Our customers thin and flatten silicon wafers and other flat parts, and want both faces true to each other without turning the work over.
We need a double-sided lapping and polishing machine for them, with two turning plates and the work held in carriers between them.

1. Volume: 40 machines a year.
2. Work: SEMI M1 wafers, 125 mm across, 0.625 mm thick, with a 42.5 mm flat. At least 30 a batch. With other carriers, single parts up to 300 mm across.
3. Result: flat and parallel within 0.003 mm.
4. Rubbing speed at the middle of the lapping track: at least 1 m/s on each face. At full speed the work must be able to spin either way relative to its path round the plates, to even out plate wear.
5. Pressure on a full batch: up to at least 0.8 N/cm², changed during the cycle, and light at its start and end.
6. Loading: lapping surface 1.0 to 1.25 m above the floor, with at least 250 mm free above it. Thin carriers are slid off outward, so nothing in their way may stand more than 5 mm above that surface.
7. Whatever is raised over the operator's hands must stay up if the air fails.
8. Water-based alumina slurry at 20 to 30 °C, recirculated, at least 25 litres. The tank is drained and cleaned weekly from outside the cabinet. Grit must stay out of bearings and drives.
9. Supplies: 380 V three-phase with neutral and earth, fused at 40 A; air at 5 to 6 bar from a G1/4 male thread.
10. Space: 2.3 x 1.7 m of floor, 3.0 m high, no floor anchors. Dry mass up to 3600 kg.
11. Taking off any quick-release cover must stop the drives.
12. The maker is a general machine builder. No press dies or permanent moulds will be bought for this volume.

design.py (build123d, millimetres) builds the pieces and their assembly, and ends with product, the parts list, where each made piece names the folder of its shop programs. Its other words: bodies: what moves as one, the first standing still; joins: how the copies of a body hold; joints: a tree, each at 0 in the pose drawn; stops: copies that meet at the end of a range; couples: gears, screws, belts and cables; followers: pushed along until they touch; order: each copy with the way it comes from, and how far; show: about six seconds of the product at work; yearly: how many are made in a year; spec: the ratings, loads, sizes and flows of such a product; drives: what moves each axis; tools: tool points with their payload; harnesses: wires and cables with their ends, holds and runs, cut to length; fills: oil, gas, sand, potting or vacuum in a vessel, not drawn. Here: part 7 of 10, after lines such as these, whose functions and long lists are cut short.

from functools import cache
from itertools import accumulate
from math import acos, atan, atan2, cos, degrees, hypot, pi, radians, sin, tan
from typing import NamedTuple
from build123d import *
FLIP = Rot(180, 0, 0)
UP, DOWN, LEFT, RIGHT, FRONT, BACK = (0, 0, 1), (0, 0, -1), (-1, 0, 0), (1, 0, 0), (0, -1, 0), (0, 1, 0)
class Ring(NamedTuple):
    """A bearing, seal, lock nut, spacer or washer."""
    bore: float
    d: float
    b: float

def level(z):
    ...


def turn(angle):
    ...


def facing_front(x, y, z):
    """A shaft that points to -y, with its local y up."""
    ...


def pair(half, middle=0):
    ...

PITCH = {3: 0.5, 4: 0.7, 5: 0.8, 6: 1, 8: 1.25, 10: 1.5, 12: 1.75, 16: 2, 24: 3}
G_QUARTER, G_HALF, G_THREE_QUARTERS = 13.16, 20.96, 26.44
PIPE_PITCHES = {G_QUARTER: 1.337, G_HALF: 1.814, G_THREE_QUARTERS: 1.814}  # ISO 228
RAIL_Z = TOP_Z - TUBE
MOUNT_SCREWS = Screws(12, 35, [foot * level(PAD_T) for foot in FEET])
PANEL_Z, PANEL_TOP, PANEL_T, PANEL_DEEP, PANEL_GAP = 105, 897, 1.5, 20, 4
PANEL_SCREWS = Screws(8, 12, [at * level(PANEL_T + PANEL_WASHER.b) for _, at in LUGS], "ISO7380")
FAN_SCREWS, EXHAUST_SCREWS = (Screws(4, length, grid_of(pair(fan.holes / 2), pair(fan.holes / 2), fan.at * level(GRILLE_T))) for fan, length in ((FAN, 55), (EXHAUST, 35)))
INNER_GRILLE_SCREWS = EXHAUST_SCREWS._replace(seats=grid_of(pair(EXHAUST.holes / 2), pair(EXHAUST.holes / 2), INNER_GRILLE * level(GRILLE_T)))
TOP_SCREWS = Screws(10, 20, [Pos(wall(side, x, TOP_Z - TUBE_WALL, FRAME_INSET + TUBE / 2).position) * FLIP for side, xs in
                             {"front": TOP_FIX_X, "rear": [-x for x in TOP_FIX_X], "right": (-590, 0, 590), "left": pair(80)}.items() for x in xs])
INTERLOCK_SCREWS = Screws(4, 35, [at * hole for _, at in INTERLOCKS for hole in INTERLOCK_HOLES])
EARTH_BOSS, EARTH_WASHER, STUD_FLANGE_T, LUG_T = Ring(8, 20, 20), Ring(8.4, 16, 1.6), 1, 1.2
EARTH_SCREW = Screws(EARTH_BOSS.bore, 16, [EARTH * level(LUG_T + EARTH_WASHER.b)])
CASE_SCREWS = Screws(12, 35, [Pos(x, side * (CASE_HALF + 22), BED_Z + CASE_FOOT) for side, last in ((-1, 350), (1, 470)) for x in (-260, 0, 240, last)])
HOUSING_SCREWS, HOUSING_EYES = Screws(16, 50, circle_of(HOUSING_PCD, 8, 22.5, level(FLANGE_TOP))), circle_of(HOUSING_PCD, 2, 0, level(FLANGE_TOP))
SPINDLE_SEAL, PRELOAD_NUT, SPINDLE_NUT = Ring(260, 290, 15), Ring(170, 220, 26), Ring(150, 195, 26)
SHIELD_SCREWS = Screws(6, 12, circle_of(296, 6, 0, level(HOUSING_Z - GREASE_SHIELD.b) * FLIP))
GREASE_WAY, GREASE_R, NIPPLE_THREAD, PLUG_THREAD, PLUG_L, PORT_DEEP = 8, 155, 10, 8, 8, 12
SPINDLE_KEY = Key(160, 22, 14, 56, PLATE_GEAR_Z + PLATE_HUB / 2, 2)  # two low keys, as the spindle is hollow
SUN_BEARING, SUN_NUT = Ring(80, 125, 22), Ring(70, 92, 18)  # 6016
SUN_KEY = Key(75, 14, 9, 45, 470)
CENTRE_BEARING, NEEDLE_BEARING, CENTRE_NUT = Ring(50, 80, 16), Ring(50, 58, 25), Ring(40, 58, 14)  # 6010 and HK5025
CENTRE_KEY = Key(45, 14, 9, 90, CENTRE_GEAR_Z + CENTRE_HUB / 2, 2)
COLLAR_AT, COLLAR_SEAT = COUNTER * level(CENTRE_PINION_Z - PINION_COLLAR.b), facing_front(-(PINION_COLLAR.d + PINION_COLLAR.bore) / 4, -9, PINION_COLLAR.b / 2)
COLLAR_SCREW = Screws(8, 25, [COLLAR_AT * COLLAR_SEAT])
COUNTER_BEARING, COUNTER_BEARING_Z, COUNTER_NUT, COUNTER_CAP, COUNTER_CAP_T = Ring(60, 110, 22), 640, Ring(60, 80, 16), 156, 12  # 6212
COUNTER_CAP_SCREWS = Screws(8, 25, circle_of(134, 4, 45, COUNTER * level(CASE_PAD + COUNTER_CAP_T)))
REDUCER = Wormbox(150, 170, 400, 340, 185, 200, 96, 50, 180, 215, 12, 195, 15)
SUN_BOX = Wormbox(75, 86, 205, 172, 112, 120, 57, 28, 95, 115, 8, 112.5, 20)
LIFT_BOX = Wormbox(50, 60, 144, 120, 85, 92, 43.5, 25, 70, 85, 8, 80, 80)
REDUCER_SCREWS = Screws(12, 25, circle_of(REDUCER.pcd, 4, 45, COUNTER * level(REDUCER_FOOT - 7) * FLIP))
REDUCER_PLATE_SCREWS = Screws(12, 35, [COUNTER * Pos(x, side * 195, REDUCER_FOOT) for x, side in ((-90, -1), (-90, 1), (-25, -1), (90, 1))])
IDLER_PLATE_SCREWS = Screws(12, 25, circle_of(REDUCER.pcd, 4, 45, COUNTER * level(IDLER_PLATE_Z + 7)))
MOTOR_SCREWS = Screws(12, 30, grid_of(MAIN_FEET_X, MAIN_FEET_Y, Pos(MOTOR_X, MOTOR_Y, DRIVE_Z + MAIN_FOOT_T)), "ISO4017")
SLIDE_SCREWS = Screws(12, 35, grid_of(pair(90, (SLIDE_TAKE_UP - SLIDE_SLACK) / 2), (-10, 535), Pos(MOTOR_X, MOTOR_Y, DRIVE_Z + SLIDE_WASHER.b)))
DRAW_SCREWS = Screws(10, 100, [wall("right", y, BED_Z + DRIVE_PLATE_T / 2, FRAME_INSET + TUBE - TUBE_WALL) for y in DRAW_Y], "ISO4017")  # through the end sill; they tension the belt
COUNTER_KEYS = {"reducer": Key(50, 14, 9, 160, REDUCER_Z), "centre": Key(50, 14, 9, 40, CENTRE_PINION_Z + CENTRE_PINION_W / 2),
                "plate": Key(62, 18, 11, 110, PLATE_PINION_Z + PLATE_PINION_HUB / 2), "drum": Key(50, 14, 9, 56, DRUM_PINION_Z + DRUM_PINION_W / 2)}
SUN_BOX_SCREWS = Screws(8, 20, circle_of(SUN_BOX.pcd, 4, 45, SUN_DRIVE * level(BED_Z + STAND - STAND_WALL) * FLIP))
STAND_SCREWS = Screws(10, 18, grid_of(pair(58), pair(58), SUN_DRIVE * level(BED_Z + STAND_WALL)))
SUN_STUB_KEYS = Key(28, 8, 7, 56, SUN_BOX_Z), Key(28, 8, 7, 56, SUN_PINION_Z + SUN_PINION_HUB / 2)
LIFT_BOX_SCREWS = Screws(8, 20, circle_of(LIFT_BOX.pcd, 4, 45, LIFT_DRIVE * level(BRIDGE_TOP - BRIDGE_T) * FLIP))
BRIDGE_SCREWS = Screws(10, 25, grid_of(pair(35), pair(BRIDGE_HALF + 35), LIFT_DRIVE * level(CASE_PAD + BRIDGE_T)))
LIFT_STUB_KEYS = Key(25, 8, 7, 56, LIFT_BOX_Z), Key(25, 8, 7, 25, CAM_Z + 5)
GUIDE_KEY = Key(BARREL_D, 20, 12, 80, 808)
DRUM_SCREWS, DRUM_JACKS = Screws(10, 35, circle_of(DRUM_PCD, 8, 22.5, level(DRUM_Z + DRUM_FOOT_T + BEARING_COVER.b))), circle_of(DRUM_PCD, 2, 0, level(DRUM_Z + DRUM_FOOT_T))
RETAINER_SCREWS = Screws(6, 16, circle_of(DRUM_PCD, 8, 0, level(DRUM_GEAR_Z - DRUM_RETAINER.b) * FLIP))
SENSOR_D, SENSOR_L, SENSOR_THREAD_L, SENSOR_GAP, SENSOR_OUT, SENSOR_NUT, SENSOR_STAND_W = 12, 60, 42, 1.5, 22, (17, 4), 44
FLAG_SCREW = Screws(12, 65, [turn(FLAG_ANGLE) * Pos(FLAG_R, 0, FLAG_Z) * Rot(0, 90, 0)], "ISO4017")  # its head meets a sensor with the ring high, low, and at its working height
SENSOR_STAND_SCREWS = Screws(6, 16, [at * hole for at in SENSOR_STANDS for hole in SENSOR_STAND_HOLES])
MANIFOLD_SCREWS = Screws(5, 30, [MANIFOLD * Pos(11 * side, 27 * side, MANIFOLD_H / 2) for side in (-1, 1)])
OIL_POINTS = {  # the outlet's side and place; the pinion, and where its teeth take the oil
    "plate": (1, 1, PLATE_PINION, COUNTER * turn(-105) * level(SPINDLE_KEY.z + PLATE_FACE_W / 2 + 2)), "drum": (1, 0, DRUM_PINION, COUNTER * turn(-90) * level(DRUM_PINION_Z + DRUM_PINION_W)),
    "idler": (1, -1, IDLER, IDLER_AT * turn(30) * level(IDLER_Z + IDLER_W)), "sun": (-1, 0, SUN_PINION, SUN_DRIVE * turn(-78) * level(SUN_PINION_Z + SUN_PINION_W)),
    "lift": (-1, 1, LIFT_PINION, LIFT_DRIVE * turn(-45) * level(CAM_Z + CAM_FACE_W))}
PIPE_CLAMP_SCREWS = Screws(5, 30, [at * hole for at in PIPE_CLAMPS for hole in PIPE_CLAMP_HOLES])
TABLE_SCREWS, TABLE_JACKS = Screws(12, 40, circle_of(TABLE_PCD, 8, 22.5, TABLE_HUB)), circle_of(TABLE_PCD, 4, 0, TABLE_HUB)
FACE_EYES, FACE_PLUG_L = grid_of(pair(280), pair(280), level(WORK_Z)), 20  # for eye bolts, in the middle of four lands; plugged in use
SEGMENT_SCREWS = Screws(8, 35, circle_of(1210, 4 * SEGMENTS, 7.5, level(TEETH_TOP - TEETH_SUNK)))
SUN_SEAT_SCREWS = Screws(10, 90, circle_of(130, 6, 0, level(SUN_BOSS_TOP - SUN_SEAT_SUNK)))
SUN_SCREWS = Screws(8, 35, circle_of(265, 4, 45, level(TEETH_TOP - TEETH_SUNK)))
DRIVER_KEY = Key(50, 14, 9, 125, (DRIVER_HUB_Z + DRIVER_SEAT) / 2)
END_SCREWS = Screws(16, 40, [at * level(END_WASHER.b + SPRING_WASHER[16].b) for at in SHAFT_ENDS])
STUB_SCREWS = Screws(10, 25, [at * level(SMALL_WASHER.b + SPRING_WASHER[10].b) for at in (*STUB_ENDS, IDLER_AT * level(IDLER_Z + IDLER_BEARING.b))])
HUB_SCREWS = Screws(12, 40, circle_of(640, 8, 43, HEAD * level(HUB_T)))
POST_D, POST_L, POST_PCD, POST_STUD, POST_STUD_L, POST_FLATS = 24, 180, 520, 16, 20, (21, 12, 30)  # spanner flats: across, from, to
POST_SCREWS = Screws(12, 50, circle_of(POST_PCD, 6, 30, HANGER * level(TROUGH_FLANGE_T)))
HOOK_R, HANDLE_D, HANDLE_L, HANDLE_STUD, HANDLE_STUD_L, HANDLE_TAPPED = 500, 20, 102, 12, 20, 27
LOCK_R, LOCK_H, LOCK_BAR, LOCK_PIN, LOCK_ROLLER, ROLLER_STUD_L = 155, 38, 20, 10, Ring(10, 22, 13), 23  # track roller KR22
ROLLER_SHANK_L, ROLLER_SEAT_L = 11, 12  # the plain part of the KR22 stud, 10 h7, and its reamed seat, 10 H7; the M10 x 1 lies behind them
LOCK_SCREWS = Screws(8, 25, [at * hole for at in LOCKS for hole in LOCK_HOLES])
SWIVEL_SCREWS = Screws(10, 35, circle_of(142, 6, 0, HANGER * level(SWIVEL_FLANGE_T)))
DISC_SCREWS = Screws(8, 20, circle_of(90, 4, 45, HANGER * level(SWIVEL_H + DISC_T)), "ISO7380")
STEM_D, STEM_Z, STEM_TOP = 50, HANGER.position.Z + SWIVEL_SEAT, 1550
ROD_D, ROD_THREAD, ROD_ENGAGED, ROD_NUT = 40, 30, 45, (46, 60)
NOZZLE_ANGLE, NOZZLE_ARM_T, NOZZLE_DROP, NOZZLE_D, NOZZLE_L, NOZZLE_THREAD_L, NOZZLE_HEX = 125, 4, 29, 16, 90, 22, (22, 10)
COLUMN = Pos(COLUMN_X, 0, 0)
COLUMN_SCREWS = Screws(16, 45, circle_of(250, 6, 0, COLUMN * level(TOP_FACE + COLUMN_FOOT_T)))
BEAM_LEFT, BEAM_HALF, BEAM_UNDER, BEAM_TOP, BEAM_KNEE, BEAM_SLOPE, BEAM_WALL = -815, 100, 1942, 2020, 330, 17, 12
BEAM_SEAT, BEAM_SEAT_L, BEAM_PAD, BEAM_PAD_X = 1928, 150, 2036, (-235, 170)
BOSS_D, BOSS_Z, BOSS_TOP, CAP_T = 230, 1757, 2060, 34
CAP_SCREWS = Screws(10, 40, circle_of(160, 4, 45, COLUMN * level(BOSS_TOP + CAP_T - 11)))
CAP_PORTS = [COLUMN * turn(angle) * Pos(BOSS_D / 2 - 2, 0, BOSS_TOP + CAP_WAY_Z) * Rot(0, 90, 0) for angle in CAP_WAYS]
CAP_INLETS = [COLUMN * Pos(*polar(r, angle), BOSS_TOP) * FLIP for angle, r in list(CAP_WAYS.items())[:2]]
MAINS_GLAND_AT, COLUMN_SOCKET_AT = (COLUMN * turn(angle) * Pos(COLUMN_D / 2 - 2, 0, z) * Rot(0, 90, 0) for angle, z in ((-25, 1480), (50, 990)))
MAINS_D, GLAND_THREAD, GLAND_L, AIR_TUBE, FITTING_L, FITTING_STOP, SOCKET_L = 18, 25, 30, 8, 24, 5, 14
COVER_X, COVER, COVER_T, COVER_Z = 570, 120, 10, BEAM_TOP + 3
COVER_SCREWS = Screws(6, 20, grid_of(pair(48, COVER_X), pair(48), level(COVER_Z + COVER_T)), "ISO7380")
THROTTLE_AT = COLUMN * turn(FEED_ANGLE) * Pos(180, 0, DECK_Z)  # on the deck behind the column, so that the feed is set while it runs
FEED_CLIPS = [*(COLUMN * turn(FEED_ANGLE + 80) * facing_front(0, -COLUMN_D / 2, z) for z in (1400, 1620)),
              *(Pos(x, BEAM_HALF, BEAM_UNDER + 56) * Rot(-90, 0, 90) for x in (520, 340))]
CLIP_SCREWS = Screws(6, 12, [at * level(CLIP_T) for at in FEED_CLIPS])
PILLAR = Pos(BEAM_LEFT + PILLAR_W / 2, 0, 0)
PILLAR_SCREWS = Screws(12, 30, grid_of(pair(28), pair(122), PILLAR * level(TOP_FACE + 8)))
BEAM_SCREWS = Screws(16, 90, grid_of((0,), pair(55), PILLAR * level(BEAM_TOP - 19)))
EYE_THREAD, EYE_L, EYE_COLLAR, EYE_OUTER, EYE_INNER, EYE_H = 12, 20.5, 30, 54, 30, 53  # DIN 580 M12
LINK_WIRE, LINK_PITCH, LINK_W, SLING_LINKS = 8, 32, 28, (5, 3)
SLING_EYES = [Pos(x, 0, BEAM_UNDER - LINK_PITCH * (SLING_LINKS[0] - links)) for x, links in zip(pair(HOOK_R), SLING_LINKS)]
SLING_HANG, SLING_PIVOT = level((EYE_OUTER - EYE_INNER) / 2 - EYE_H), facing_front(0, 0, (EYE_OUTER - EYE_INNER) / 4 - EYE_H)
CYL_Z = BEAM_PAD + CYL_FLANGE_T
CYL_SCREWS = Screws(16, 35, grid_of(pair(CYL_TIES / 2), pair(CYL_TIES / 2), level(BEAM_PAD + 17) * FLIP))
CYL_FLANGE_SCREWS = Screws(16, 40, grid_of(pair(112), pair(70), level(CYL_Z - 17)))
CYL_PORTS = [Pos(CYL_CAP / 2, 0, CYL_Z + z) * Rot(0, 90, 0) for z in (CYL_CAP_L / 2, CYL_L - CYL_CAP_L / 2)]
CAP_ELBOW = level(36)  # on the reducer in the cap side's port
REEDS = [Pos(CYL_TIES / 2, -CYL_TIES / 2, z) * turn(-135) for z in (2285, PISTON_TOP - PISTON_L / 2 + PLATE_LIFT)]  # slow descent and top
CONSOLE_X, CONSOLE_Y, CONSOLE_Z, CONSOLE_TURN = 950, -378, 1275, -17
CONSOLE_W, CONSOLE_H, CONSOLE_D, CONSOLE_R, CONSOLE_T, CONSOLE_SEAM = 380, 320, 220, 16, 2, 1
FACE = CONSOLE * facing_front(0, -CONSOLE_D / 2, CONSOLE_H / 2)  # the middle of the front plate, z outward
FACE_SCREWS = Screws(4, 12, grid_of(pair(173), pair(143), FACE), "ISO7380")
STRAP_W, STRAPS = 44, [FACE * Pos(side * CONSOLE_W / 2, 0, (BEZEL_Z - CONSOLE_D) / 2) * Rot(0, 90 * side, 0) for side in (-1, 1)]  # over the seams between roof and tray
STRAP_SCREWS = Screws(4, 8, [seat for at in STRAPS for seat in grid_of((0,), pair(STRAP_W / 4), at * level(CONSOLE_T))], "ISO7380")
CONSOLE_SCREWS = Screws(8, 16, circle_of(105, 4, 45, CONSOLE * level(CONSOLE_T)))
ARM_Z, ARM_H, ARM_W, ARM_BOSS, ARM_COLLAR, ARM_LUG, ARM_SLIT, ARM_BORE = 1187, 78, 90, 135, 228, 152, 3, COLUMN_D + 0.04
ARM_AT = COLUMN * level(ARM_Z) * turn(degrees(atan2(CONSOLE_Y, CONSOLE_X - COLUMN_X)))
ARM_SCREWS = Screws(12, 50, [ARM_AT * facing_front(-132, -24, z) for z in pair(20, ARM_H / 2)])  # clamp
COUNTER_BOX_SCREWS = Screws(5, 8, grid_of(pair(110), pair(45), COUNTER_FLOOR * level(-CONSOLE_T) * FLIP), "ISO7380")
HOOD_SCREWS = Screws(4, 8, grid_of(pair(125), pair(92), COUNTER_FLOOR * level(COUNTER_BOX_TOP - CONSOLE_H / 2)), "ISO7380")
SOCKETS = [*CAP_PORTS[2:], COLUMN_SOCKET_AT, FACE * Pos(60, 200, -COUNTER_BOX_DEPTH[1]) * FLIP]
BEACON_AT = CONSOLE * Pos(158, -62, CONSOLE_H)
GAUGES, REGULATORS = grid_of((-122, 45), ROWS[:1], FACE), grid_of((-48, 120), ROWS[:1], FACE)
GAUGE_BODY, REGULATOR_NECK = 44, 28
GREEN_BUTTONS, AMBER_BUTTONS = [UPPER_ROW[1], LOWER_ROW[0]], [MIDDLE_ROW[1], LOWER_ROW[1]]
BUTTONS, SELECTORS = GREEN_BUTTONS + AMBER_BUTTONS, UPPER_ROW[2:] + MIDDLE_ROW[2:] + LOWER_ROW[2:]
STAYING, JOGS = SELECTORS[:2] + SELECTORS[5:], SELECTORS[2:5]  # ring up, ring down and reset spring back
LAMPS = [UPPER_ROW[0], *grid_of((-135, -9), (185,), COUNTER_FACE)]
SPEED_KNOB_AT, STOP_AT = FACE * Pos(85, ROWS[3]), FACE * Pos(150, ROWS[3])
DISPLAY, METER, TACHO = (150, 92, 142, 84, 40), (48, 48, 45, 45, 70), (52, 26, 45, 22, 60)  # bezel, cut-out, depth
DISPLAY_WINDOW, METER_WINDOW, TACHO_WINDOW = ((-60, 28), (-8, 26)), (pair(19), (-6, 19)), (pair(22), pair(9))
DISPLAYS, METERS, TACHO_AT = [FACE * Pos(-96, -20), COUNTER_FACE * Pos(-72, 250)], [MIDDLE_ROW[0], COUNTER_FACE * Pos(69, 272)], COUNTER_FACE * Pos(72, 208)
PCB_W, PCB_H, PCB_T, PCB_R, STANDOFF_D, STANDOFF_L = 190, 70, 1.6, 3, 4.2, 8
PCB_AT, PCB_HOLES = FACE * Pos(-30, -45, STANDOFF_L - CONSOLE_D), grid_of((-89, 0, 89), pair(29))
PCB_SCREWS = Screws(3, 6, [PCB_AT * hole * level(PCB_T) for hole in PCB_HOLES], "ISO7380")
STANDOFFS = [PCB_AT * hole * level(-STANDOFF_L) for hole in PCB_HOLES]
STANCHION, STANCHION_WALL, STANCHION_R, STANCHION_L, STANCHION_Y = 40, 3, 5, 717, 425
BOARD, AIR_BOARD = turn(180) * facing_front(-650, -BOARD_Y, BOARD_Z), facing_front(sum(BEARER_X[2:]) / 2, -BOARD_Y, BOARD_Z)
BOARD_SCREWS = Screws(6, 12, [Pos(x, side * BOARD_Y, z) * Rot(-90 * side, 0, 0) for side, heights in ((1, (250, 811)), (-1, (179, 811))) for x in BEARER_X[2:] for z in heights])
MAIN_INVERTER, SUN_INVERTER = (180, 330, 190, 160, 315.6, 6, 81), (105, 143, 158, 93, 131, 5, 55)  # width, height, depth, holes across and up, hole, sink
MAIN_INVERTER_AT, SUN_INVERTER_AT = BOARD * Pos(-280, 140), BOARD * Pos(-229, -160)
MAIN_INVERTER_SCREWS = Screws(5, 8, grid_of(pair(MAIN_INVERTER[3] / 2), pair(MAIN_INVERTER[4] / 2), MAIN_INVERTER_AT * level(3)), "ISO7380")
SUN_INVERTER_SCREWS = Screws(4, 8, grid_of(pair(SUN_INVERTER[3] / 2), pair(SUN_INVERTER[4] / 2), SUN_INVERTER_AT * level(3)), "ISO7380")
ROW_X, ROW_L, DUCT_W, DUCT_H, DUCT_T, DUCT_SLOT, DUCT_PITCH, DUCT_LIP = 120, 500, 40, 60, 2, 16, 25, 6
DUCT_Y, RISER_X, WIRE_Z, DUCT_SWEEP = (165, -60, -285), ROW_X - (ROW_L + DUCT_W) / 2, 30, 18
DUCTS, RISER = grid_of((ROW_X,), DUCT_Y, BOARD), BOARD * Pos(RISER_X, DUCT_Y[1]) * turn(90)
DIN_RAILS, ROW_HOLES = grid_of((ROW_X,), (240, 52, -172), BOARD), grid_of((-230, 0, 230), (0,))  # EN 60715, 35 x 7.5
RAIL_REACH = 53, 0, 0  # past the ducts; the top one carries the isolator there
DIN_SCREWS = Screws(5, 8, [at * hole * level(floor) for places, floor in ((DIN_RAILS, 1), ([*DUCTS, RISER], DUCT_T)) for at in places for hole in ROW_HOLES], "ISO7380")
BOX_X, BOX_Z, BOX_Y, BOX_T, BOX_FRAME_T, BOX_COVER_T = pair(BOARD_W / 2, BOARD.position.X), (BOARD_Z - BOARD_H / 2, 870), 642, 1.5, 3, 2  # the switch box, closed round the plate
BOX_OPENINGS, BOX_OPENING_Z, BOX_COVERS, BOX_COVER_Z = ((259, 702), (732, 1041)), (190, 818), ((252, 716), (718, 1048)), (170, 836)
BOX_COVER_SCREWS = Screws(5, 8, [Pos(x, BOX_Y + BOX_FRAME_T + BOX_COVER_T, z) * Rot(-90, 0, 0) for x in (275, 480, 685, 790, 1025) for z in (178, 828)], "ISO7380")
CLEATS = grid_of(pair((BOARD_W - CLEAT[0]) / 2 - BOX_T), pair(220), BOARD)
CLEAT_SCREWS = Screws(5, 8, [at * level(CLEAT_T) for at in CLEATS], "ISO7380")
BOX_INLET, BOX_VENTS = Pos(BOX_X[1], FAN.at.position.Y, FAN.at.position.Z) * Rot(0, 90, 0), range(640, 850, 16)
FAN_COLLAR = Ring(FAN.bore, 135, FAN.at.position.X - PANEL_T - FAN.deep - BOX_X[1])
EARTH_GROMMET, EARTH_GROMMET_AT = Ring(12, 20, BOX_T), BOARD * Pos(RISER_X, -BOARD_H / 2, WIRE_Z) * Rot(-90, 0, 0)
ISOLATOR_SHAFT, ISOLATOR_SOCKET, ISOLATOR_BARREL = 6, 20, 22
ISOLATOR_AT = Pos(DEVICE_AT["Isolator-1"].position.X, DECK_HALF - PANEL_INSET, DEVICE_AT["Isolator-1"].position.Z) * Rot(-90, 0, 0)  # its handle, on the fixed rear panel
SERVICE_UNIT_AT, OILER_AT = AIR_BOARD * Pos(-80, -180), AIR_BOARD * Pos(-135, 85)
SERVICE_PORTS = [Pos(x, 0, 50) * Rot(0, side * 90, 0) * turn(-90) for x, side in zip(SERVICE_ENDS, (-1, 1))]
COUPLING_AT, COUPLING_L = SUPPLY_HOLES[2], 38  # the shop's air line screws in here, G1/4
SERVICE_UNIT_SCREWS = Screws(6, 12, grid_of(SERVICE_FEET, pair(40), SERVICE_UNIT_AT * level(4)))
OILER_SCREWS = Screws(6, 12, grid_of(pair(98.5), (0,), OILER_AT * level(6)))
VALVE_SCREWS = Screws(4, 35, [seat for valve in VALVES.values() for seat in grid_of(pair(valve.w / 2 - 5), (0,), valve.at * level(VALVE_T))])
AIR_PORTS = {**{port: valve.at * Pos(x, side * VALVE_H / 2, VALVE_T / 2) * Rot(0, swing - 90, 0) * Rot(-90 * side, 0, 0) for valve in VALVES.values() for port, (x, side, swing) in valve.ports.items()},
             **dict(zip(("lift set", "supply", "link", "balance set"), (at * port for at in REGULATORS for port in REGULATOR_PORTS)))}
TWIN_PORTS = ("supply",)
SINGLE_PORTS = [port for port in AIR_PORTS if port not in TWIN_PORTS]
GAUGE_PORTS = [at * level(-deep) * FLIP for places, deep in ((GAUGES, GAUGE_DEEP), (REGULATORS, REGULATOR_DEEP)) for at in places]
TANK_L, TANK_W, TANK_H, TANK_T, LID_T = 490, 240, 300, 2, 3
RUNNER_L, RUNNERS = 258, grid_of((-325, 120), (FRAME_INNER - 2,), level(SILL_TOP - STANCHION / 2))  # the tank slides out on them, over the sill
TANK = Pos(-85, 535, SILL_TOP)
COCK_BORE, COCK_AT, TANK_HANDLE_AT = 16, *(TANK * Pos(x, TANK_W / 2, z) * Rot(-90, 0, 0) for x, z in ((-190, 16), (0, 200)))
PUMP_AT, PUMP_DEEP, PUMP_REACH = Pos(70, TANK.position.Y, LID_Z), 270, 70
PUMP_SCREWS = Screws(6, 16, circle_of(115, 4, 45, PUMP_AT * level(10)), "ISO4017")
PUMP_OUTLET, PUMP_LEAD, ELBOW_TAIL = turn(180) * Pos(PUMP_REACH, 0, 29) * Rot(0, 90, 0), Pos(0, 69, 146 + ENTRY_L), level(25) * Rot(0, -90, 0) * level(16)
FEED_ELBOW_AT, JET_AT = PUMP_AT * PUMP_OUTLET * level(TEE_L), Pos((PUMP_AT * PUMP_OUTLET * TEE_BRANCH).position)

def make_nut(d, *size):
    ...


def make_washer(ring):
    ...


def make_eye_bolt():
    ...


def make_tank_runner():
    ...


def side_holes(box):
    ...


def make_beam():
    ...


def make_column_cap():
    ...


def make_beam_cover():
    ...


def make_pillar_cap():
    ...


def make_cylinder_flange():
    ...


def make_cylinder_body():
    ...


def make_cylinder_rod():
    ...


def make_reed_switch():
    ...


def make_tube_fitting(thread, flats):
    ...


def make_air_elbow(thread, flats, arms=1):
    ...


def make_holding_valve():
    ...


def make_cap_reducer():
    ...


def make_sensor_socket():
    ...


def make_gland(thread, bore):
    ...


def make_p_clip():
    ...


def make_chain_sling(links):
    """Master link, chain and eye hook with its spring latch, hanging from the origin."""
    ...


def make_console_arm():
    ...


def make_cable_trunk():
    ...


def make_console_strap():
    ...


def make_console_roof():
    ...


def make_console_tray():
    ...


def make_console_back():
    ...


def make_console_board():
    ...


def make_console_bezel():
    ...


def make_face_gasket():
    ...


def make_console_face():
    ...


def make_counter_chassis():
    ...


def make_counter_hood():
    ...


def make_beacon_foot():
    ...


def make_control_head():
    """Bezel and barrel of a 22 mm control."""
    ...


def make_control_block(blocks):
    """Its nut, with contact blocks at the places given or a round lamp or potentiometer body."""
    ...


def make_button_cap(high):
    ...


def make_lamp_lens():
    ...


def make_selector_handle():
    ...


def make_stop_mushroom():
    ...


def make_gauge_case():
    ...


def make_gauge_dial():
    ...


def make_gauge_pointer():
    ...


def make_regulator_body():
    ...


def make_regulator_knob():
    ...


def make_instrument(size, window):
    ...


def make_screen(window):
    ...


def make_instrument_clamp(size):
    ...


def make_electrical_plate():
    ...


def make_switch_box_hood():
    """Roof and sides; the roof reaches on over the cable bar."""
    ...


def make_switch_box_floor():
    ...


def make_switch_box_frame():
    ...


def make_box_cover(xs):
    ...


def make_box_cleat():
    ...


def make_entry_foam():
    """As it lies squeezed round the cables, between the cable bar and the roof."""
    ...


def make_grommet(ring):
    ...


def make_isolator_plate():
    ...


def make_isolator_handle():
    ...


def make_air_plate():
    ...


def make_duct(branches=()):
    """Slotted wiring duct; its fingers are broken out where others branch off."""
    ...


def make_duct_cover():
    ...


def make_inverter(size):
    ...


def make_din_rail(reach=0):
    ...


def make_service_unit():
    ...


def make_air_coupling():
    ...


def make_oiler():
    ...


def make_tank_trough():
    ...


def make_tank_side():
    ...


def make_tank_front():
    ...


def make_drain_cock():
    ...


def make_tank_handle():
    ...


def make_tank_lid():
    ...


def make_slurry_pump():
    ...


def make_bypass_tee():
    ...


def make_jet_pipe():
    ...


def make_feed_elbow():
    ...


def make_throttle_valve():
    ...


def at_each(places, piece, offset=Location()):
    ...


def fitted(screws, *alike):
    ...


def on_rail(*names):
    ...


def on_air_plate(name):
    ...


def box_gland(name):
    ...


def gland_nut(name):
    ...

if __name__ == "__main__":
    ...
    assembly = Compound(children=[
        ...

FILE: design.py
        PILLAR * level(BEAM_SEAT) * make_pillar_cap(),  # Pillar cap-1
        *fitted(PILLAR_SCREWS),  # Pillar screw
        level(BEAM_TOP) * make_beam(),  # Beam-1
        *fitted(BEAM_SCREWS),  # Beam screw
        COLUMN * level(BOSS_TOP) * make_column_cap(),  # Column cap-1
        *fitted(CAP_SCREWS),  # Column cap screw
        Pos(COVER_X, 0, COVER_Z) * make_beam_cover(),  # Beam cover-1
        *fitted(COVER_SCREWS),  # Beam cover screw
        *at_each(SLING_EYES, make_eye_bolt(), turn(90) * FLIP),  # Beam eye
        SLING_EYES[0] * SLING_HANG * make_chain_sling(SLING_LINKS[0]),  # Long chain hook-1
        SLING_EYES[1] * SLING_HANG * make_chain_sling(SLING_LINKS[1]),  # Short chain hook-1
        level(BEAM_PAD) * make_cylinder_flange(),  # Cylinder flange-1
        *fitted(CYL_SCREWS),  # Cylinder screw
        level(CYL_Z) * make_cylinder_body(),  # Cylinder body-1
        level(STEM_TOP) * make_cylinder_rod(),  # Cylinder rod-1
        *at_each(REEDS, make_reed_switch()),  # Reed switch
        CYL_PORTS[0] * make_holding_valve(),  # Holding valve-1
        CYL_PORTS[1] * make_cap_reducer(),  # Cap reducer-1
        *at_each(CAP_PORTS[:2] + CAP_INLETS + GAUGE_PORTS, make_tube_fitting(G_QUARTER, 17)),  # Tube fitting
        *at_each(SOCKETS, make_sensor_socket()),  # Sensor socket
        SOCKETS[3] * level(-CONSOLE_T) * FLIP * make_nut(G_QUARTER, 17, 4),  # Socket nut-1
        MAINS_GLAND_AT * make_gland(GLAND_THREAD, MAINS_D),  # Mains gland-1
        THROTTLE_AT * make_throttle_valve(),  # Throttle valve-1
        *at_each(FEED_CLIPS, make_p_clip()),  # Hose clip

        ARM_AT * make_console_arm(),  # Console arm-1
        Pos(CONSOLE_X, CONSOLE_Y, ARM_Z) * make_cable_trunk(),  # Cable trunk-1
        FACE * make_console_tray(),  # Console tray-1
        FACE * make_console_roof(),  # Console roof-1
        FACE * level(-CONSOLE_D) * make_console_back(),  # Console back-1
        *at_each(STANDOFFS, make_washer(Ring(PCB_SCREWS.d, STANDOFF_D, STANDOFF_L))),  # Board standoff
        PCB_AT * make_console_board(),  # Console board-1
        *fitted(PCB_SCREWS),  # Console board screw
        FACE * make_console_bezel(),  # Console bezel-1
        *fitted(CONSOLE_SCREWS, EARTH_SCREW),  # Cap screw M8x16
        FACE * make_face_gasket(),  # Face gasket-1
        FACE * make_console_face(),  # Console face-1
        *fitted(FACE_SCREWS),  # Face screw
        *at_each(STRAPS, make_console_strap()),  # Console strap
        FACE * make_counter_chassis(),  # Counter chassis-1
        FACE * make_counter_hood(),  # Counter hood-1
        *fitted(COUNTER_BOX_SCREWS, DIN_SCREWS, MAIN_INVERTER_SCREWS, CLEAT_SCREWS, BOX_COVER_SCREWS),  # Button screw M5x8
        *fitted(HOOD_SCREWS, SUN_INVERTER_SCREWS, STRAP_SCREWS),  # Button screw M4x8
        BEACON_AT * make_beacon_foot(),  # Beacon foot-1
        *at_each(BUTTONS, make_control_head()),  # Button head
        *at_each(BUTTONS[:-1], make_control_block((-10,))),  # Button block
        *at_each(GREEN_BUTTONS, make_button_cap(13)),  # Green button
        *at_each(AMBER_BUTTONS, make_button_cap(13)),  # Amber button
        BUTTONS[-1] * make_control_block((-10,)),  # Halt block-1
        *at_each(STAYING, make_control_head()),  # Selector head
        *at_each(SELECTORS, make_control_block((0,))),  # Selector block
        *at_each(SELECTORS, make_selector_handle()),  # Selector handle
        *at_each(JOGS, make_control_head()),  # Jog head
        *at_each(LAMPS, make_control_head()),  # Lamp head
        *at_each(LAMPS, make_control_block(())),  # Lamp body
        *at_each(LAMPS[:2], make_lamp_lens()),  # Red lens
        LAMPS[2] * make_lamp_lens(),  # Green lens-1
        SPEED_KNOB_AT * make_control_head(),  # Speed control head-1
        SPEED_KNOB_AT * make_control_block(()),  # Speed control body-1
        SPEED_KNOB_AT * make_button_cap(26),  # Speed knob-1
        STOP_AT * make_control_head(),  # Stop button head-1
        STOP_AT * make_control_block((-5, 5)),  # Stop button block-1
        STOP_AT * make_stop_mushroom(),  # Stop mushroom-1
        *at_each(GAUGES, make_gauge_case()),  # Gauge case
        *at_each(GAUGES, make_gauge_dial()),  # Gauge dial
        *at_each(GAUGES, make_gauge_pointer()),  # Gauge pointer
        *at_each(GAUGES, make_washer(Ring(GAUGE_BODY, 54, 8)), level(-CONSOLE_T) * FLIP),  # Gauge clamp
        *at_each(REGULATORS, make_regulator_body()),  # Regulator body
        *at_each(REGULATORS, make_nut(REGULATOR_NECK, 38, 8)),  # Regulator nut
        *at_each(REGULATORS, make_regulator_knob()),  # Regulator knob
        *at_each(DISPLAYS, make_instrument(DISPLAY, DISPLAY_WINDOW)),  # Text display
        *at_each(DISPLAYS, make_instrument_clamp(DISPLAY)),  # Display clamp
        DISPLAYS[0] * make_screen(DISPLAY_WINDOW),  # Grey screen-1
        DISPLAYS[1] * make_screen(DISPLAY_WINDOW),  # Blue screen-1
        *at_each(METERS, make_instrument(METER, METER_WINDOW)),  # Counter
        *at_each(METERS, make_instrument_clamp(METER)),  # Counter clamp
        *at_each(METERS, make_screen(METER_WINDOW)),  # Counter window
        TACHO_AT * make_instrument(TACHO, TACHO_WINDOW),  # Speed meter-1
        TACHO_AT * make_instrument_clamp(TACHO),  # Speed meter clamp-1
        TACHO_AT * make_screen(TACHO_WINDOW),  # Speed meter window-1

        BOARD * make_electrical_plate(),  # Electrical plate-1
        Location() * make_switch_box_hood(),  # Switch box hood-1
        level(BOX_Z[0]) * make_switch_box_floor(),  # Switch box floor-1
        facing_front(0, BOX_Y + BOX_FRAME_T, 0) * make_switch_box_frame(),  # Switch box frame-1
        facing_front(0, BOX_Y + BOX_FRAME_T + BOX_COVER_T, 0) * make_box_cover(BOX_COVERS[0]),  # Switchgear cover-1
        facing_front(0, BOX_Y + BOX_FRAME_T + BOX_COVER_T, 0) * make_box_cover(BOX_COVERS[1]),  # Inverter cover-1
        *at_each(CLEATS, make_box_cleat()),  # Box cleat
        Pos(0, STANCHION_Y, RAIL_Z) * make_entry_foam(),  # Entry foam-1
        BOX_INLET * make_washer(FAN_COLLAR),  # Fan collar-1
        EARTH_GROMMET_AT * make_grommet(EARTH_GROMMET),  # Earth grommet-1
        box_gland("Main motor"),  # Main motor gland-1
        box_gland("Sun motor"),  # Sun motor gland-1
        *[box_gland(name) for name in ("Exhaust", "Guard")],  # Small gland
        box_gland("Pump"),  # Pump gland-1

        *[gland_nut("Main motor"), COUPLING_AT * level(-PANEL_T) * FLIP * make_nut(GLAND_THREAD, GLAND_THREAD + 8, 5)],  # Gland nut M25
        *[gland_nut(name) for name in ("Sun motor", "Exhaust", "Pump", "Guard")],  # Gland nut M16
        ISOLATOR_AT * make_isolator_plate(),  # Isolator plate-1
        ISOLATOR_AT * level(-PANEL_T) * FLIP * make_nut(ISOLATOR_BARREL, 28, 6),  # Isolator nut-1
        ISOLATOR_AT * make_isolator_handle(),  # Isolator handle-1
        COUPLING_AT * make_air_coupling(),  # Air coupling-1
        AIR_BOARD * make_air_plate(),  # Air plate-1
        *fitted(BOARD_SCREWS, OILER_SCREWS, SHIELD_SCREWS, CLIP_SCREWS, SERVICE_UNIT_SCREWS),  # Cap screw M6x12
        MAIN_INVERTER_AT * make_inverter(MAIN_INVERTER),  # Main inverter-1
        SUN_INVERTER_AT * make_inverter(SUN_INVERTER),  # Sun inverter-1
        DIN_RAILS[0] * make_din_rail(RAIL_REACH[0]),  # Terminal rail-1
        *at_each(DIN_RAILS[1:], make_din_rail()),  # Device rail
        *at_each(DUCTS, make_duct()),  # Cross duct
        RISER * make_duct(DUCT_Y),  # Riser duct-1
        *at_each([at * Pos(x, 0) for at in (*DUCTS, RISER) for x in pair(ROW_L / 4)], make_duct_cover()),  # Duct cover
        *on_rail("Service terminals"),  # Service terminals
        *on_rail("Earth terminals"),  # Earth terminals
        *on_rail("Reversing contactor"),  # Reversing contactor
        *on_rail("Console terminals"),  # Console terminals
        *on_rail("Column terminals"),  # Column terminals
        *on_rail("Valve terminals"),  # Valve terminals
        *on_rail("Guard terminals", "Sensor terminals"),  # Field terminals
        *on_rail("Motor terminals"),  # Motor terminals
        *on_rail("Control supply"),  # Control supply
        *on_rail("Safety relay"),  # Safety relay
        *on_rail("Controller"),  # Controller
        *on_rail("Signal module"),  # Signal module
        *on_rail("Analogue module"),  # Analogue module
        *on_rail("Small contactor"),  # Small contactor
        *on_rail("Isolator"),  # Isolator
        *on_rail("Main breaker"),  # Main breaker
        *on_rail("Main contactor"),  # Main contactor
        *on_rail("Control breaker"),  # Control breaker
        *on_rail("Motor breaker"),  # Motor breaker
        *on_rail("Lift starter"),  # Lift starter
        *on_rail("Pump starter"),  # Pump starter
        SERVICE_UNIT_AT * make_service_unit(),  # Air service unit-1
        SERVICE_UNIT_AT * SERVICE_PORTS[0] * make_air_elbow(G_HALF, 24),  # Air inlet-1
        SERVICE_UNIT_AT * SERVICE_PORTS[1] * make_tube_fitting(G_HALF, 24),  # Service fitting-1
        on_air_plate("Lift valve"),  # Lift valve-1
        on_air_plate("Load valve"),  # Load valve-1
        on_air_plate("Balance regulator"),  # Balance regulator-1
        *fitted(VALVE_SCREWS, EXHAUST_SCREWS, INNER_GRILLE_SCREWS, INTERLOCK_SCREWS),  # Cap screw M4x35
        *at_each(map(AIR_PORTS.get, SINGLE_PORTS), make_air_elbow(G_QUARTER, 17)),  # Air elbow
        *at_each([*map(AIR_PORTS.get, TWIN_PORTS), CYL_PORTS[1] * CAP_ELBOW], make_air_elbow(G_QUARTER, 17, 2)),  # Twin elbow
        OILER_AT * make_oiler(),  # Oiler-1
        TANK * make_tank_trough(),  # Tank trough-1
        *at_each(RUNNERS, make_tank_runner()),  # Tank runner
        TANK * Pos(0, (TANK_T - TANK_W) / 2) * make_tank_side(),  # Tank side-1
        TANK * Pos(0, (TANK_W - TANK_T) / 2) * make_tank_front(),  # Tank front-1
        COCK_AT * make_drain_cock(),  # Drain cock-1
        TANK_HANDLE_AT * make_tank_handle(),  # Tank handle-1
        TANK * level(TANK_H + LID_T) * make_tank_lid(),  # Tank lid-1
        PUMP_AT * make_slurry_pump(),  # Slurry pump-1
        *fitted(PUMP_SCREWS),  # Pump screw
        PUMP_AT * PUMP_OUTLET * make_bypass_tee(),  # Bypass tee-1
        JET_AT * make_jet_pipe(),  # Jet pipe-1
        FEED_ELBOW_AT * make_feed_elbow(),  # Feed elbow-1
    ])


# ================================================================ product
BLUE, CREAM, SILVER, STAINLESS = "#0a62d0 paint", "#c6c9b0 paint", "#c4c7cc paint", "stainless steel"
S235, DC01, C45, SS304, GREY_IRON, DUCTILE = "mild steel S235", "steel DC01", "steel C45", "stainless steel 304", "cast iron GJL-300", "ductile iron GJS-600"


def made(material, finish, names, **more):
    return {name: {"folder": name.lower().replace(" ", "_"), "material": material, "finish": finish, **more} for name in names.split(", ")}


def unit(bought, material, parts):
    """The parts of one bought unit, each as (finish, grams, its threads ...)."""
    return {name: {"bought": bought, "material": material, "finish": finish, "grams": grams, **({"threads": threads} if threads else {})} for name, (finish, grams, *threads) in parts.items()}


def point(place, x=0, y=0, z=0):
    return list((place * Pos(x, y, z)).position)


def way(place, local=UP):
    return list(Vector(point(place, *local)) - place.position)


def thread(d, pitch, z0, z1, male=True, at=Location()):
    return {"male": male, "d": d, "pitch": pitch, "from": point(at, z=z0), "to": point(at, z=z1)}


def bearing(name, bought, grams, rings=("outer", "inner"), outer_share=0.5):
    return unit(bought, "bearing steel 100Cr6", {f"{name} {ring}": ("ground steel", round(grams * share)) for ring, share in zip(rings, (outer_share, 1 - outer_share))})


def lock_nut(name, ring, pitch, grams):
    return unit(f"precision lock nut M{ring.bore} x {pitch}, {ring.d} x {ring.b}, radial screws", "alloy steel 42CrMo4", {name: ("blackened steel", grams, thread(ring.bore, pitch, 0, ring.b, False))})


def box_threads(box, pitch):
    return [thread(box.thread, pitch, 0, -1.75 * box.thread, False, at) for at in side_holes(box)]


def port_threads(d, places, origin=Location()):
    return [thread(d, PIPE_PITCHES[d], 0, -9, False, origin.inverse() * at) for at in places]


def fittings(bought, d, grams, names):
    return {name: piece for one in names.split(", ") for name, piece in unit(bought, "brass", {one: ("nickel", grams, thread(d, PIPE_PITCHES[d], 0, -7))}).items()}


SCREWS = {
    "Top screw": TOP_SCREWS, "Panel screw": PANEL_SCREWS, "Fan screw": FAN_SCREWS, "Reducer screw": REDUCER_SCREWS, "Reducer plate screw": REDUCER_PLATE_SCREWS,
    "Motor screw": MOTOR_SCREWS, "Slide screw": SLIDE_SCREWS, "Idler plate screw": IDLER_PLATE_SCREWS, "Stand screw": STAND_SCREWS, "Sun gearbox screw": SUN_BOX_SCREWS,
    "Bridge screw": BRIDGE_SCREWS, "Lift gearbox screw": LIFT_BOX_SCREWS, "Stub screw": STUB_SCREWS, "Case screw": CASE_SCREWS, "Housing screw": HOUSING_SCREWS,
    "Countershaft cap screw": COUNTER_CAP_SCREWS, "End screw": END_SCREWS, "Drum screw": DRUM_SCREWS, "Segment screw": SEGMENT_SCREWS, "Table screw": TABLE_SCREWS,
    "Sun seat screw": SUN_SEAT_SCREWS, "Sun gear screw": SUN_SCREWS, "Plate flange screw": HUB_SCREWS, "Lock screw": LOCK_SCREWS,
    "Post screw": POST_SCREWS, "Swivel screw": SWIVEL_SCREWS, "Disc screw": DISC_SCREWS, "Column screw": COLUMN_SCREWS, "Pillar screw": PILLAR_SCREWS, "Beam screw": BEAM_SCREWS,
    "Column cap screw": CAP_SCREWS, "Beam cover screw": COVER_SCREWS, "Cylinder screw": CYL_SCREWS, "Cylinder flange screw": CYL_FLANGE_SCREWS, "Arm screw": ARM_SCREWS,
    "Console screw": CONSOLE_SCREWS, "Face screw": FACE_SCREWS, "Counter box screw": COUNTER_BOX_SCREWS, "Hood screw": HOOD_SCREWS, "Mounting plate screw": BOARD_SCREWS,
    "Main inverter screw": MAIN_INVERTER_SCREWS, "Sun inverter screw": SUN_INVERTER_SCREWS, "Device rail screw": DIN_SCREWS, "Service unit screw": SERVICE_UNIT_SCREWS,
    "Oiler screw": OILER_SCREWS, "Pump screw": PUMP_SCREWS, "Interlock screw": INTERLOCK_SCREWS, "Draw screw": DRAW_SCREWS, "Manifold screw": MANIFOLD_SCREWS,
    "Pipe clamp screw": PIPE_CLAMP_SCREWS, "Sensor stand screw": SENSOR_STAND_SCREWS, "Shield screw": SHIELD_SCREWS, "Flag screw": FLAG_SCREW, "Retainer screw": RETAINER_SCREWS,
    "Earth screw": EARTH_SCREW, "Hose clip screw": CLIP_SCREWS, "Console board screw": PCB_SCREWS, "Valve screw": VALVE_SCREWS,
    "Exhaust screw": EXHAUST_SCREWS, "Collar screw": COLLAR_SCREW, "Cleat screw": CLEAT_SCREWS, "Box cover screw": BOX_COVER_SCREWS, "Inner grille screw": INNER_GRILLE_SCREWS,
    "Mount screw": MOUNT_SCREWS, "Strap screw": STRAP_SCREWS}
KEYS = {
    "Gearbox key": SUN_STUB_KEYS[0], "Sun pinion key": SUN_STUB_KEYS[1], "Lift pinion key": LIFT_STUB_KEYS[1], "Spindle key": SPINDLE_KEY, "Sun key": SUN_KEY, "Centre key": CENTRE_KEY,
    "Reducer key": COUNTER_KEYS["reducer"], "Centre pinion key": COUNTER_KEYS["centre"], "Plate pinion key": COUNTER_KEYS["plate"], "Drum pinion key": COUNTER_KEYS["drum"],
    "Guide key": GUIDE_KEY, "Driver key": DRIVER_KEY}
OIL_PIPES = [f"{name.title()} oil pipe" for name in OIL_POINTS]
BARREL_THREAD, NUT_THREAD = thread(22, 1.5, -1, -14), thread(22, 1.5, -CONSOLE_T, -9, False)
LEVELLING_WEDGE = "bolt-on levelling wedge mount 150 x 115 x 53 with rubber pad and self-locking side screw, 5 up or down, for 2000 kg"

PIECES = {
    **made(S235, BLUE, "Foot gusset, Foot pad, Long sill, Slant sill, End sill, Nose sill, Front rail, Rear rail, Slant rail, End rail, Nose rail, Upright, Bearer, Front stanchion, Rear stanchion, Cable bar, Bed plate, "
                       "Panel lug, Panel rest, Latch keeper, Reducer plate, Motor slide, Idler plate, Sun drive stand, Lift bridge, Pillar foot, Pillar, Pillar cap, Column cap, "
                       "Beam cover, Cylinder flange, Interlock bracket, Cross bar, Floor sheet"),
    **made(GREY_IRON, BLUE, "Cabinet top, Gear case, Spindle housing, Column, Beam, Console arm"),
    **made(DC01, CREAM, "Long panel, End panel, Nose panel, Front corner panel, Rear corner panel, Front slant panel, Rear slant panel, Console tray, Console roof, Console back, "
                        "Console strap, Counter chassis, Counter hood"),
    **made(S235, CREAM, "Console bezel"),
    **made(SS304, STAINLESS, "Deck, Basin floor, Basin wall, Basin collar, Basin rim, Drain spout, Splash guard, Sun seat, Lock bracket, Lock arm, Nozzle arm, Console face, "
                             "Tank trough, Tank side, Tank lid"),
    **made(C45, "steel", "Main spindle, Sun shaft, Centre shaft, Countershaft, Sun stub, Lift stub, Idler stud, Locating post, Sun spacer, Swivel spacer"),
    **made(C45, "blackened steel", "Plate pinion, Sun pinion, Centre pinion, Idler, Drum pinion, Lift pinion, Countershaft cap, End washer, Stub washer, Idler washer"),
    **made(DUCTILE, "blackened steel", "Plate gear, Sun drive gear, Centre gear, Drum gear"),
    **made(DUCTILE, "steel", "Lift cam, Lift sleeve, Lower plate"),
    **made(DUCTILE, SILVER, "Upper plate, Driver drum"),
    **made(GREY_IRON, SILVER, "Plate table"),
    **made("aluminium A356", SILVER, "Ring drum"),
    **made("aluminium A356", "aluminium", "Slurry ring"),
    **made("phosphor bronze", "bronze", "Thrust washer"),
    **made("stainless steel 420", STAINLESS, "Ring segment, Sun gear"),
    **made("stainless steel 420", STAINLESS, "Swivel stem", threads=[thread(ROD_THREAD, 2, STEM_TOP - STEM_Z, STEM_TOP - STEM_Z - ROD_ENGAGED - 4, False)]),
    **made("spring steel", "blackened steel", "Carrier"),
    **made(S235, SILVER, "Plate flange, Hanger plate, Cover disc"),
    **made(C45, "nickel", "Swivel housing"),
    **made(SS304, STAINLESS, "Hanger post", threads=[thread(POST_STUD, 2, -POST_STUD_L, -2 * PITCH[POST_STUD])]),
    **made(SS304, STAINLESS, "Plate handle", threads=[thread(HANDLE_STUD, 1.75, -HANDLE_STUD_L, -2 * PITCH[HANDLE_STUD])]),
    **made("brass C360", "brass", "Feed nozzle", threads=[thread(NOZZLE_D, 2, -NOZZLE_THREAD_L, -NOZZLE_ARM_T)]),
    **made("rubber NBR", "black rubber", "Face gasket"),
    **made("galvanised steel DX51D", "zinc steel", "Electrical plate, Air plate"),
    **made(S235, "zinc steel", "Limit stand, Speed stand, Grease shield, Drum retainer"),
    **made("aluminium 6061-T6", "aluminium", "Oil manifold"),
    **made("copper", "copper", ", ".join(OIL_PIPES)),
    **made("FR4", "green plastic", "Console board"),
    **made(DC01, CREAM, "Switch box hood, Switch box floor, Switch box frame, Box cleat, Switchgear cover, Inverter cover"),
    **made(S235, BLUE, "Oil dam, Worm dam, Tank runner"),
    **made(SS304, STAINLESS, "Tank front, Jet pipe, Bearing cover, Guard rest"),

    **{name: {"bought": f"{s.norm} M{s.d}x{s.length}"} for name, s in SCREWS.items()},
    **{name: {"bought": norm} for name, norm in {"Drive dowel": "ISO2338 10x30", "Fan nut": "ISO4032 M4", "Exhaust nut": "ISO4032 M4", "Idler nut": "ISO4032 M24", "Nozzle nut": "ISO4035 M16",
                                                 "Beacon nut": "ISO4035 M12", "Cam roller pin": "ISO2338 12x28", "Lock pin": "ISO2338 10x40", "Case dowel": "ISO2338 10x30", "Tongue nut": "ISO4032 M4",
                                                 "Earth washer": "ISO7089 M8", "Flag nut": "ISO4035 M12", "Board standoff": "STANDOFF M3x8"}.items()},
    **unit("weld stud with wide flange M4 x 8, steel", "steel", {"Tongue stud": ("copper", 1, thread(4, PITCH[4], STUD_FLANGE_T, STUD_FLANGE_T + 8))}),
    **unit("weld-on earthing boss M8, 20 x 20, steel", "steel", {"Earth boss": ("copper", 40, thread(8, PITCH[8], 0, EARTH_BOSS.b, False))}),
    **unit("spring lock washer DIN7980 M10", "spring steel", {"Stub lock washer": ("blackened steel", 2)}),
    **unit("spring lock washer DIN7980 M16", "spring steel", {"End lock washer": ("blackened steel", 7)}),
    **unit("hardened clamping washer DIN6340 13 x 35 x 5", "steel", {"Slide washer": ("blackened steel", 32)}),
    **unit("screw plug DIN906 M8 x 1", "steel", {"Manifold plug": ("zinc steel", 2, thread(PLUG_THREAD, 1, -PLUG_L, 0))}),
    **unit("screw plug DIN906 M10 x 1", "steel", {"Grease plug": ("zinc steel", 4, thread(NIPPLE_THREAD, 1, -PLUG_L, 0))}),
    **unit("grease nipple DIN71412 A M10 x 1", "steel", {"Grease nipple": ("zinc steel", 6, thread(NIPPLE_THREAD, 1, -5.5, 0))}),
    **unit("oil metering unit M8 x 1 with olive and nut for 4 mm pipe", "brass", {"Metering unit": ("brass", 19, thread(PLUG_THREAD, 1, -7, 0))}),
    **unit("O-ring 8 x 2, NBR 70", "rubber NBR", {"Manifold seal": ("black rubber", 0.1)}),
    **unit("pipe clamp half for three 4 mm pipes", "PP", {"Pipe clamp": ("green plastic", 6)}),
    **unit("pilot-operated air check valve with outflow throttle, screw-in G1/2, for 8 mm tubes, 10 bar", "brass", {"Holding valve": ("nickel", 190, thread(G_HALF, PIPE_PITCHES[G_HALF], 0, -7))}),
    **unit("screw-in air pressure reducer G1/2 with free return, set to 0.2 bar, inlet 10 bar", "aluminium",
           {"Cap reducer": ("aluminium", 80, thread(G_HALF, PIPE_PITCHES[G_HALF], 0, -7), *port_threads(G_QUARTER, [CAP_ELBOW]))}),
    **unit("long hexagon nut M30 x 2, 46 x 60", SS304, {"Rod nut": (STAINLESS, 520, thread(ROD_THREAD, 2, 0, ROD_NUT[1], False))}),
    **unit("slit clamping collar 50 x 78 x 19", C45, {"Pinion collar": ("blackened steel", 390, thread(8, PITCH[8], -10, -30, False, COLLAR_SEAT))}),
    **unit("diamond locating pin 10 x 30 with collar, hardened", "steel", {"Diamond pin": ("ground steel", 16)}),
    **unit("dowel pin ISO8734 12 x 35, hardened", "steel", {"Cam stop pin": ("ground steel", 31)}),
    **unit("dowel pin ISO2338 20 x 35, stainless", SS304, {"Drive pin": (STAINLESS, 86)}),
    **unit("nylon grub screw M12 x 20", "PA6", {"Face plug": ("grey plastic", 2, thread(EYE_THREAD, PITCH[EYE_THREAD], -FACE_PLUG_L, 0))}),
    **unit("rotary shaft seal 65 x 85 x 10, type AS, nbr", "rubber NBR", {"Centre seal": ("black rubber", 25)}),
    **unit("metal-cased wiper ring 330 x 346 x 7, nbr", "rubber NBR", {"Sleeve wiper": ("black rubber", 110)}),
    **unit("drip tray 300 x 220 x 45", "PP", {"Oil tray": ("black plastic", 200)}),
    **unit("strainer basket 140 x 80 with rim", SS304, {"Strainer": (STAINLESS, 420)}),
    **unit("worm-drive hose clip DIN3017 50 to 70", SS304, {"Drain clip": (STAINLESS, 24)}),
    **unit("inductive sensor M12, flush, 2 mm, PNP 24 V, with lead", "brass", {"Proximity sensor": ("nickel", 28, thread(SENSOR_D, 1, 0, SENSOR_THREAD_L))}),
    **unit("thin brass nut M12 x 1", "brass", {"Sensor nut": ("nickel", 4, thread(SENSOR_D, 1, 0, SENSOR_NUT[1], False))}),
    **unit("safety door switch 31 x 96, 2 NC 1 NO, 24 V, without tongue", "PA6-GF30 V0", {"Interlock": ("red plastic", 90)}),
    **unit("angled guard tongue 16 x 3", SS304, {"Guard tongue": (STAINLESS, 30)}),
    **{name: {"bought": f"parallel key DIN6885 A {k.b} x {k.h} x {k.length}, steel C45", "material": C45, "finish": "steel", "grams": round(0.0075 * k.b * k.h * k.length)} for name, k in KEYS.items()},
    **lock_nut("Preload nut", PRELOAD_NUT, 3, 2900), **lock_nut("Spindle nut", SPINDLE_NUT, 2, 2341), **lock_nut("Sun nut", SUN_NUT, 2, 370),
    **lock_nut("Centre nut", CENTRE_NUT, 1.5, 143), **lock_nut("Swivel nut", CENTRE_NUT, 1.5, 143), **lock_nut("Countershaft nut", COUNTER_NUT, 2, 260),
    **bearing("Upper bearing", "taper roller bearing 32036, 180 x 280 x 64", 14200, ("cup", "cone"), 0.3),
    **bearing("Lower bearing", "taper roller bearing 32034, 170 x 260 x 57", 10600, ("cup", "cone"), 0.3),
    **bearing("Sun bearing", "deep groove ball bearing 6016 sealed, 80 x 125 x 22, 49.4 kN", 860),
    **bearing("Centre bearing", "deep groove ball bearing 6010 sealed, 50 x 80 x 16, 22.9 kN", 260),
    **bearing("Countershaft bearing", "deep groove ball bearing 6212 sealed, 60 x 110 x 22, 55.3 kN", 780),
    **bearing("Idler bearing", "double-row angular contact bearing 3208 sealed, 40 x 80 x 30.2", 580),
    **bearing("Drum bearing", "thin section bearing 360 x 440 x 38, four-point, sealed and greased", 12000),
    **bearing("Swivel bearing", "spherical roller bearing 22208 sealed, 40 x 80 x 23", 530),
    **unit("drawn cup needle bearing HK5025, 50 x 58 x 25", "bearing steel 100Cr6", {"Needle bearing": ("steel", 90)}),
    **unit("yoke track roller NATR12, 12 x 32 x 15", "bearing steel 100Cr6", {"Cam roller": ("ground steel", 66)}),
    **unit("stud track roller KR22, 22 x 12, stud M10 x 1, sealed", "stainless steel 440C", {"Lock roller": ("ground steel", 45, thread(LOCK_ROLLER.bore, 1, -ROLLER_SHANK_L, -ROLLER_STUD_L))}),
    **unit("rotary shaft seal 260 x 290 x 15, type AS, nbr", "rubber NBR", {"Spindle seal": ("black rubber", 220)}),
    **unit("large or penny washer ISO7093 M8, 24 x 2, zinc steel", "steel", {"Panel washer": ("zinc steel", 6)}),
    **unit(LEVELLING_WEDGE, "steel", {"Mount wedge": ("grey paint", 4400, thread(MOUNT_SCREWS.d, PITCH[MOUNT_SCREWS.d], 0, -19, False))}),
    **unit(LEVELLING_WEDGE, "rubber NBR", {"Mount pad": ("black rubber", 170)}),
    **unit("quarter-turn lever latch 28 x 76, cam 26", "zinc", {"Latch body": (CREAM, 90), "Latch clamp": ("zinc steel", 20), "Latch lever": (CREAM, 40), "Latch cam": ("zinc steel", 18)}),
    **unit("mains axial fan 120 x 120 x 38, 230 V 20 W, 160 m3/h", "aluminium", {"Fan frame": ("black paint", 341), "Fan rotor": ("dark grey plastic", 209)}),
    **unit("fan finger guard 120 with filter mat", "ABS", {"Fan grille": ("#d5d6c4 plastic", 45)}),
    **unit("worm gearbox 150, ratio 15, bore 50, input shaft 35, 1250 N m", "cast iron",
           {"Reducer case": ("blue paint", 60000, *box_threads(REDUCER, 1.75)), "Reducer wheel": ("steel", 15000), "Reducer worm": ("steel", 9000)}),
    **unit("large IEC foot motor 160M B3, 11 kW, 1460 rpm, 400/690 V", "cast iron",
           {"Main motor case": ("grey paint", 78200), "Main motor cowl": ("black paint", 3450), "Main motor rotor": ("steel", 33350)}),
    **unit("worm gearbox 075, ratio 20, bore 28, with IEC motor 90L, 1.5 kW, 1420 rpm, 400 V", "aluminium",
           {"Sun gearbox case": ("blue paint", 5400, *box_threads(SUN_BOX, 1.25)), "Sun gearbox wheel": ("steel", 2200), "Sun motor case": ("grey paint", 13200),
            "Sun motor cowl": ("black paint", 450), "Sun motor rotor": ("steel", 2430)}),
    **unit("worm gearbox 050, ratio 80, bore 25, with IEC brake motor 71, 8 poles, 0.12 kW, 660 rpm, 400 V", "aluminium",
           {"Lift gearbox case": ("blue paint", 2100, *box_threads(LIFT_BOX, 1.25)), "Lift gearbox wheel": ("steel", 710), "Lift motor case": ("grey paint", 7300),
            "Lift motor cowl": ("black paint", 180), "Lift motor rotor": ("steel", 960)}),
    **unit("V-pulley SPB 150 x 3 with taper bush 2517, bore 42", "cast iron", {"Motor pulley": ("blackened steel", 4000), "Driving bush": ("steel", 1250)}),
    **unit("V-pulley SPB 190 x 3 with taper bush 2517, bore 35", "cast iron", {"Worm pulley": ("blackened steel", 7300), "Driven bush": ("steel", 1400)}),
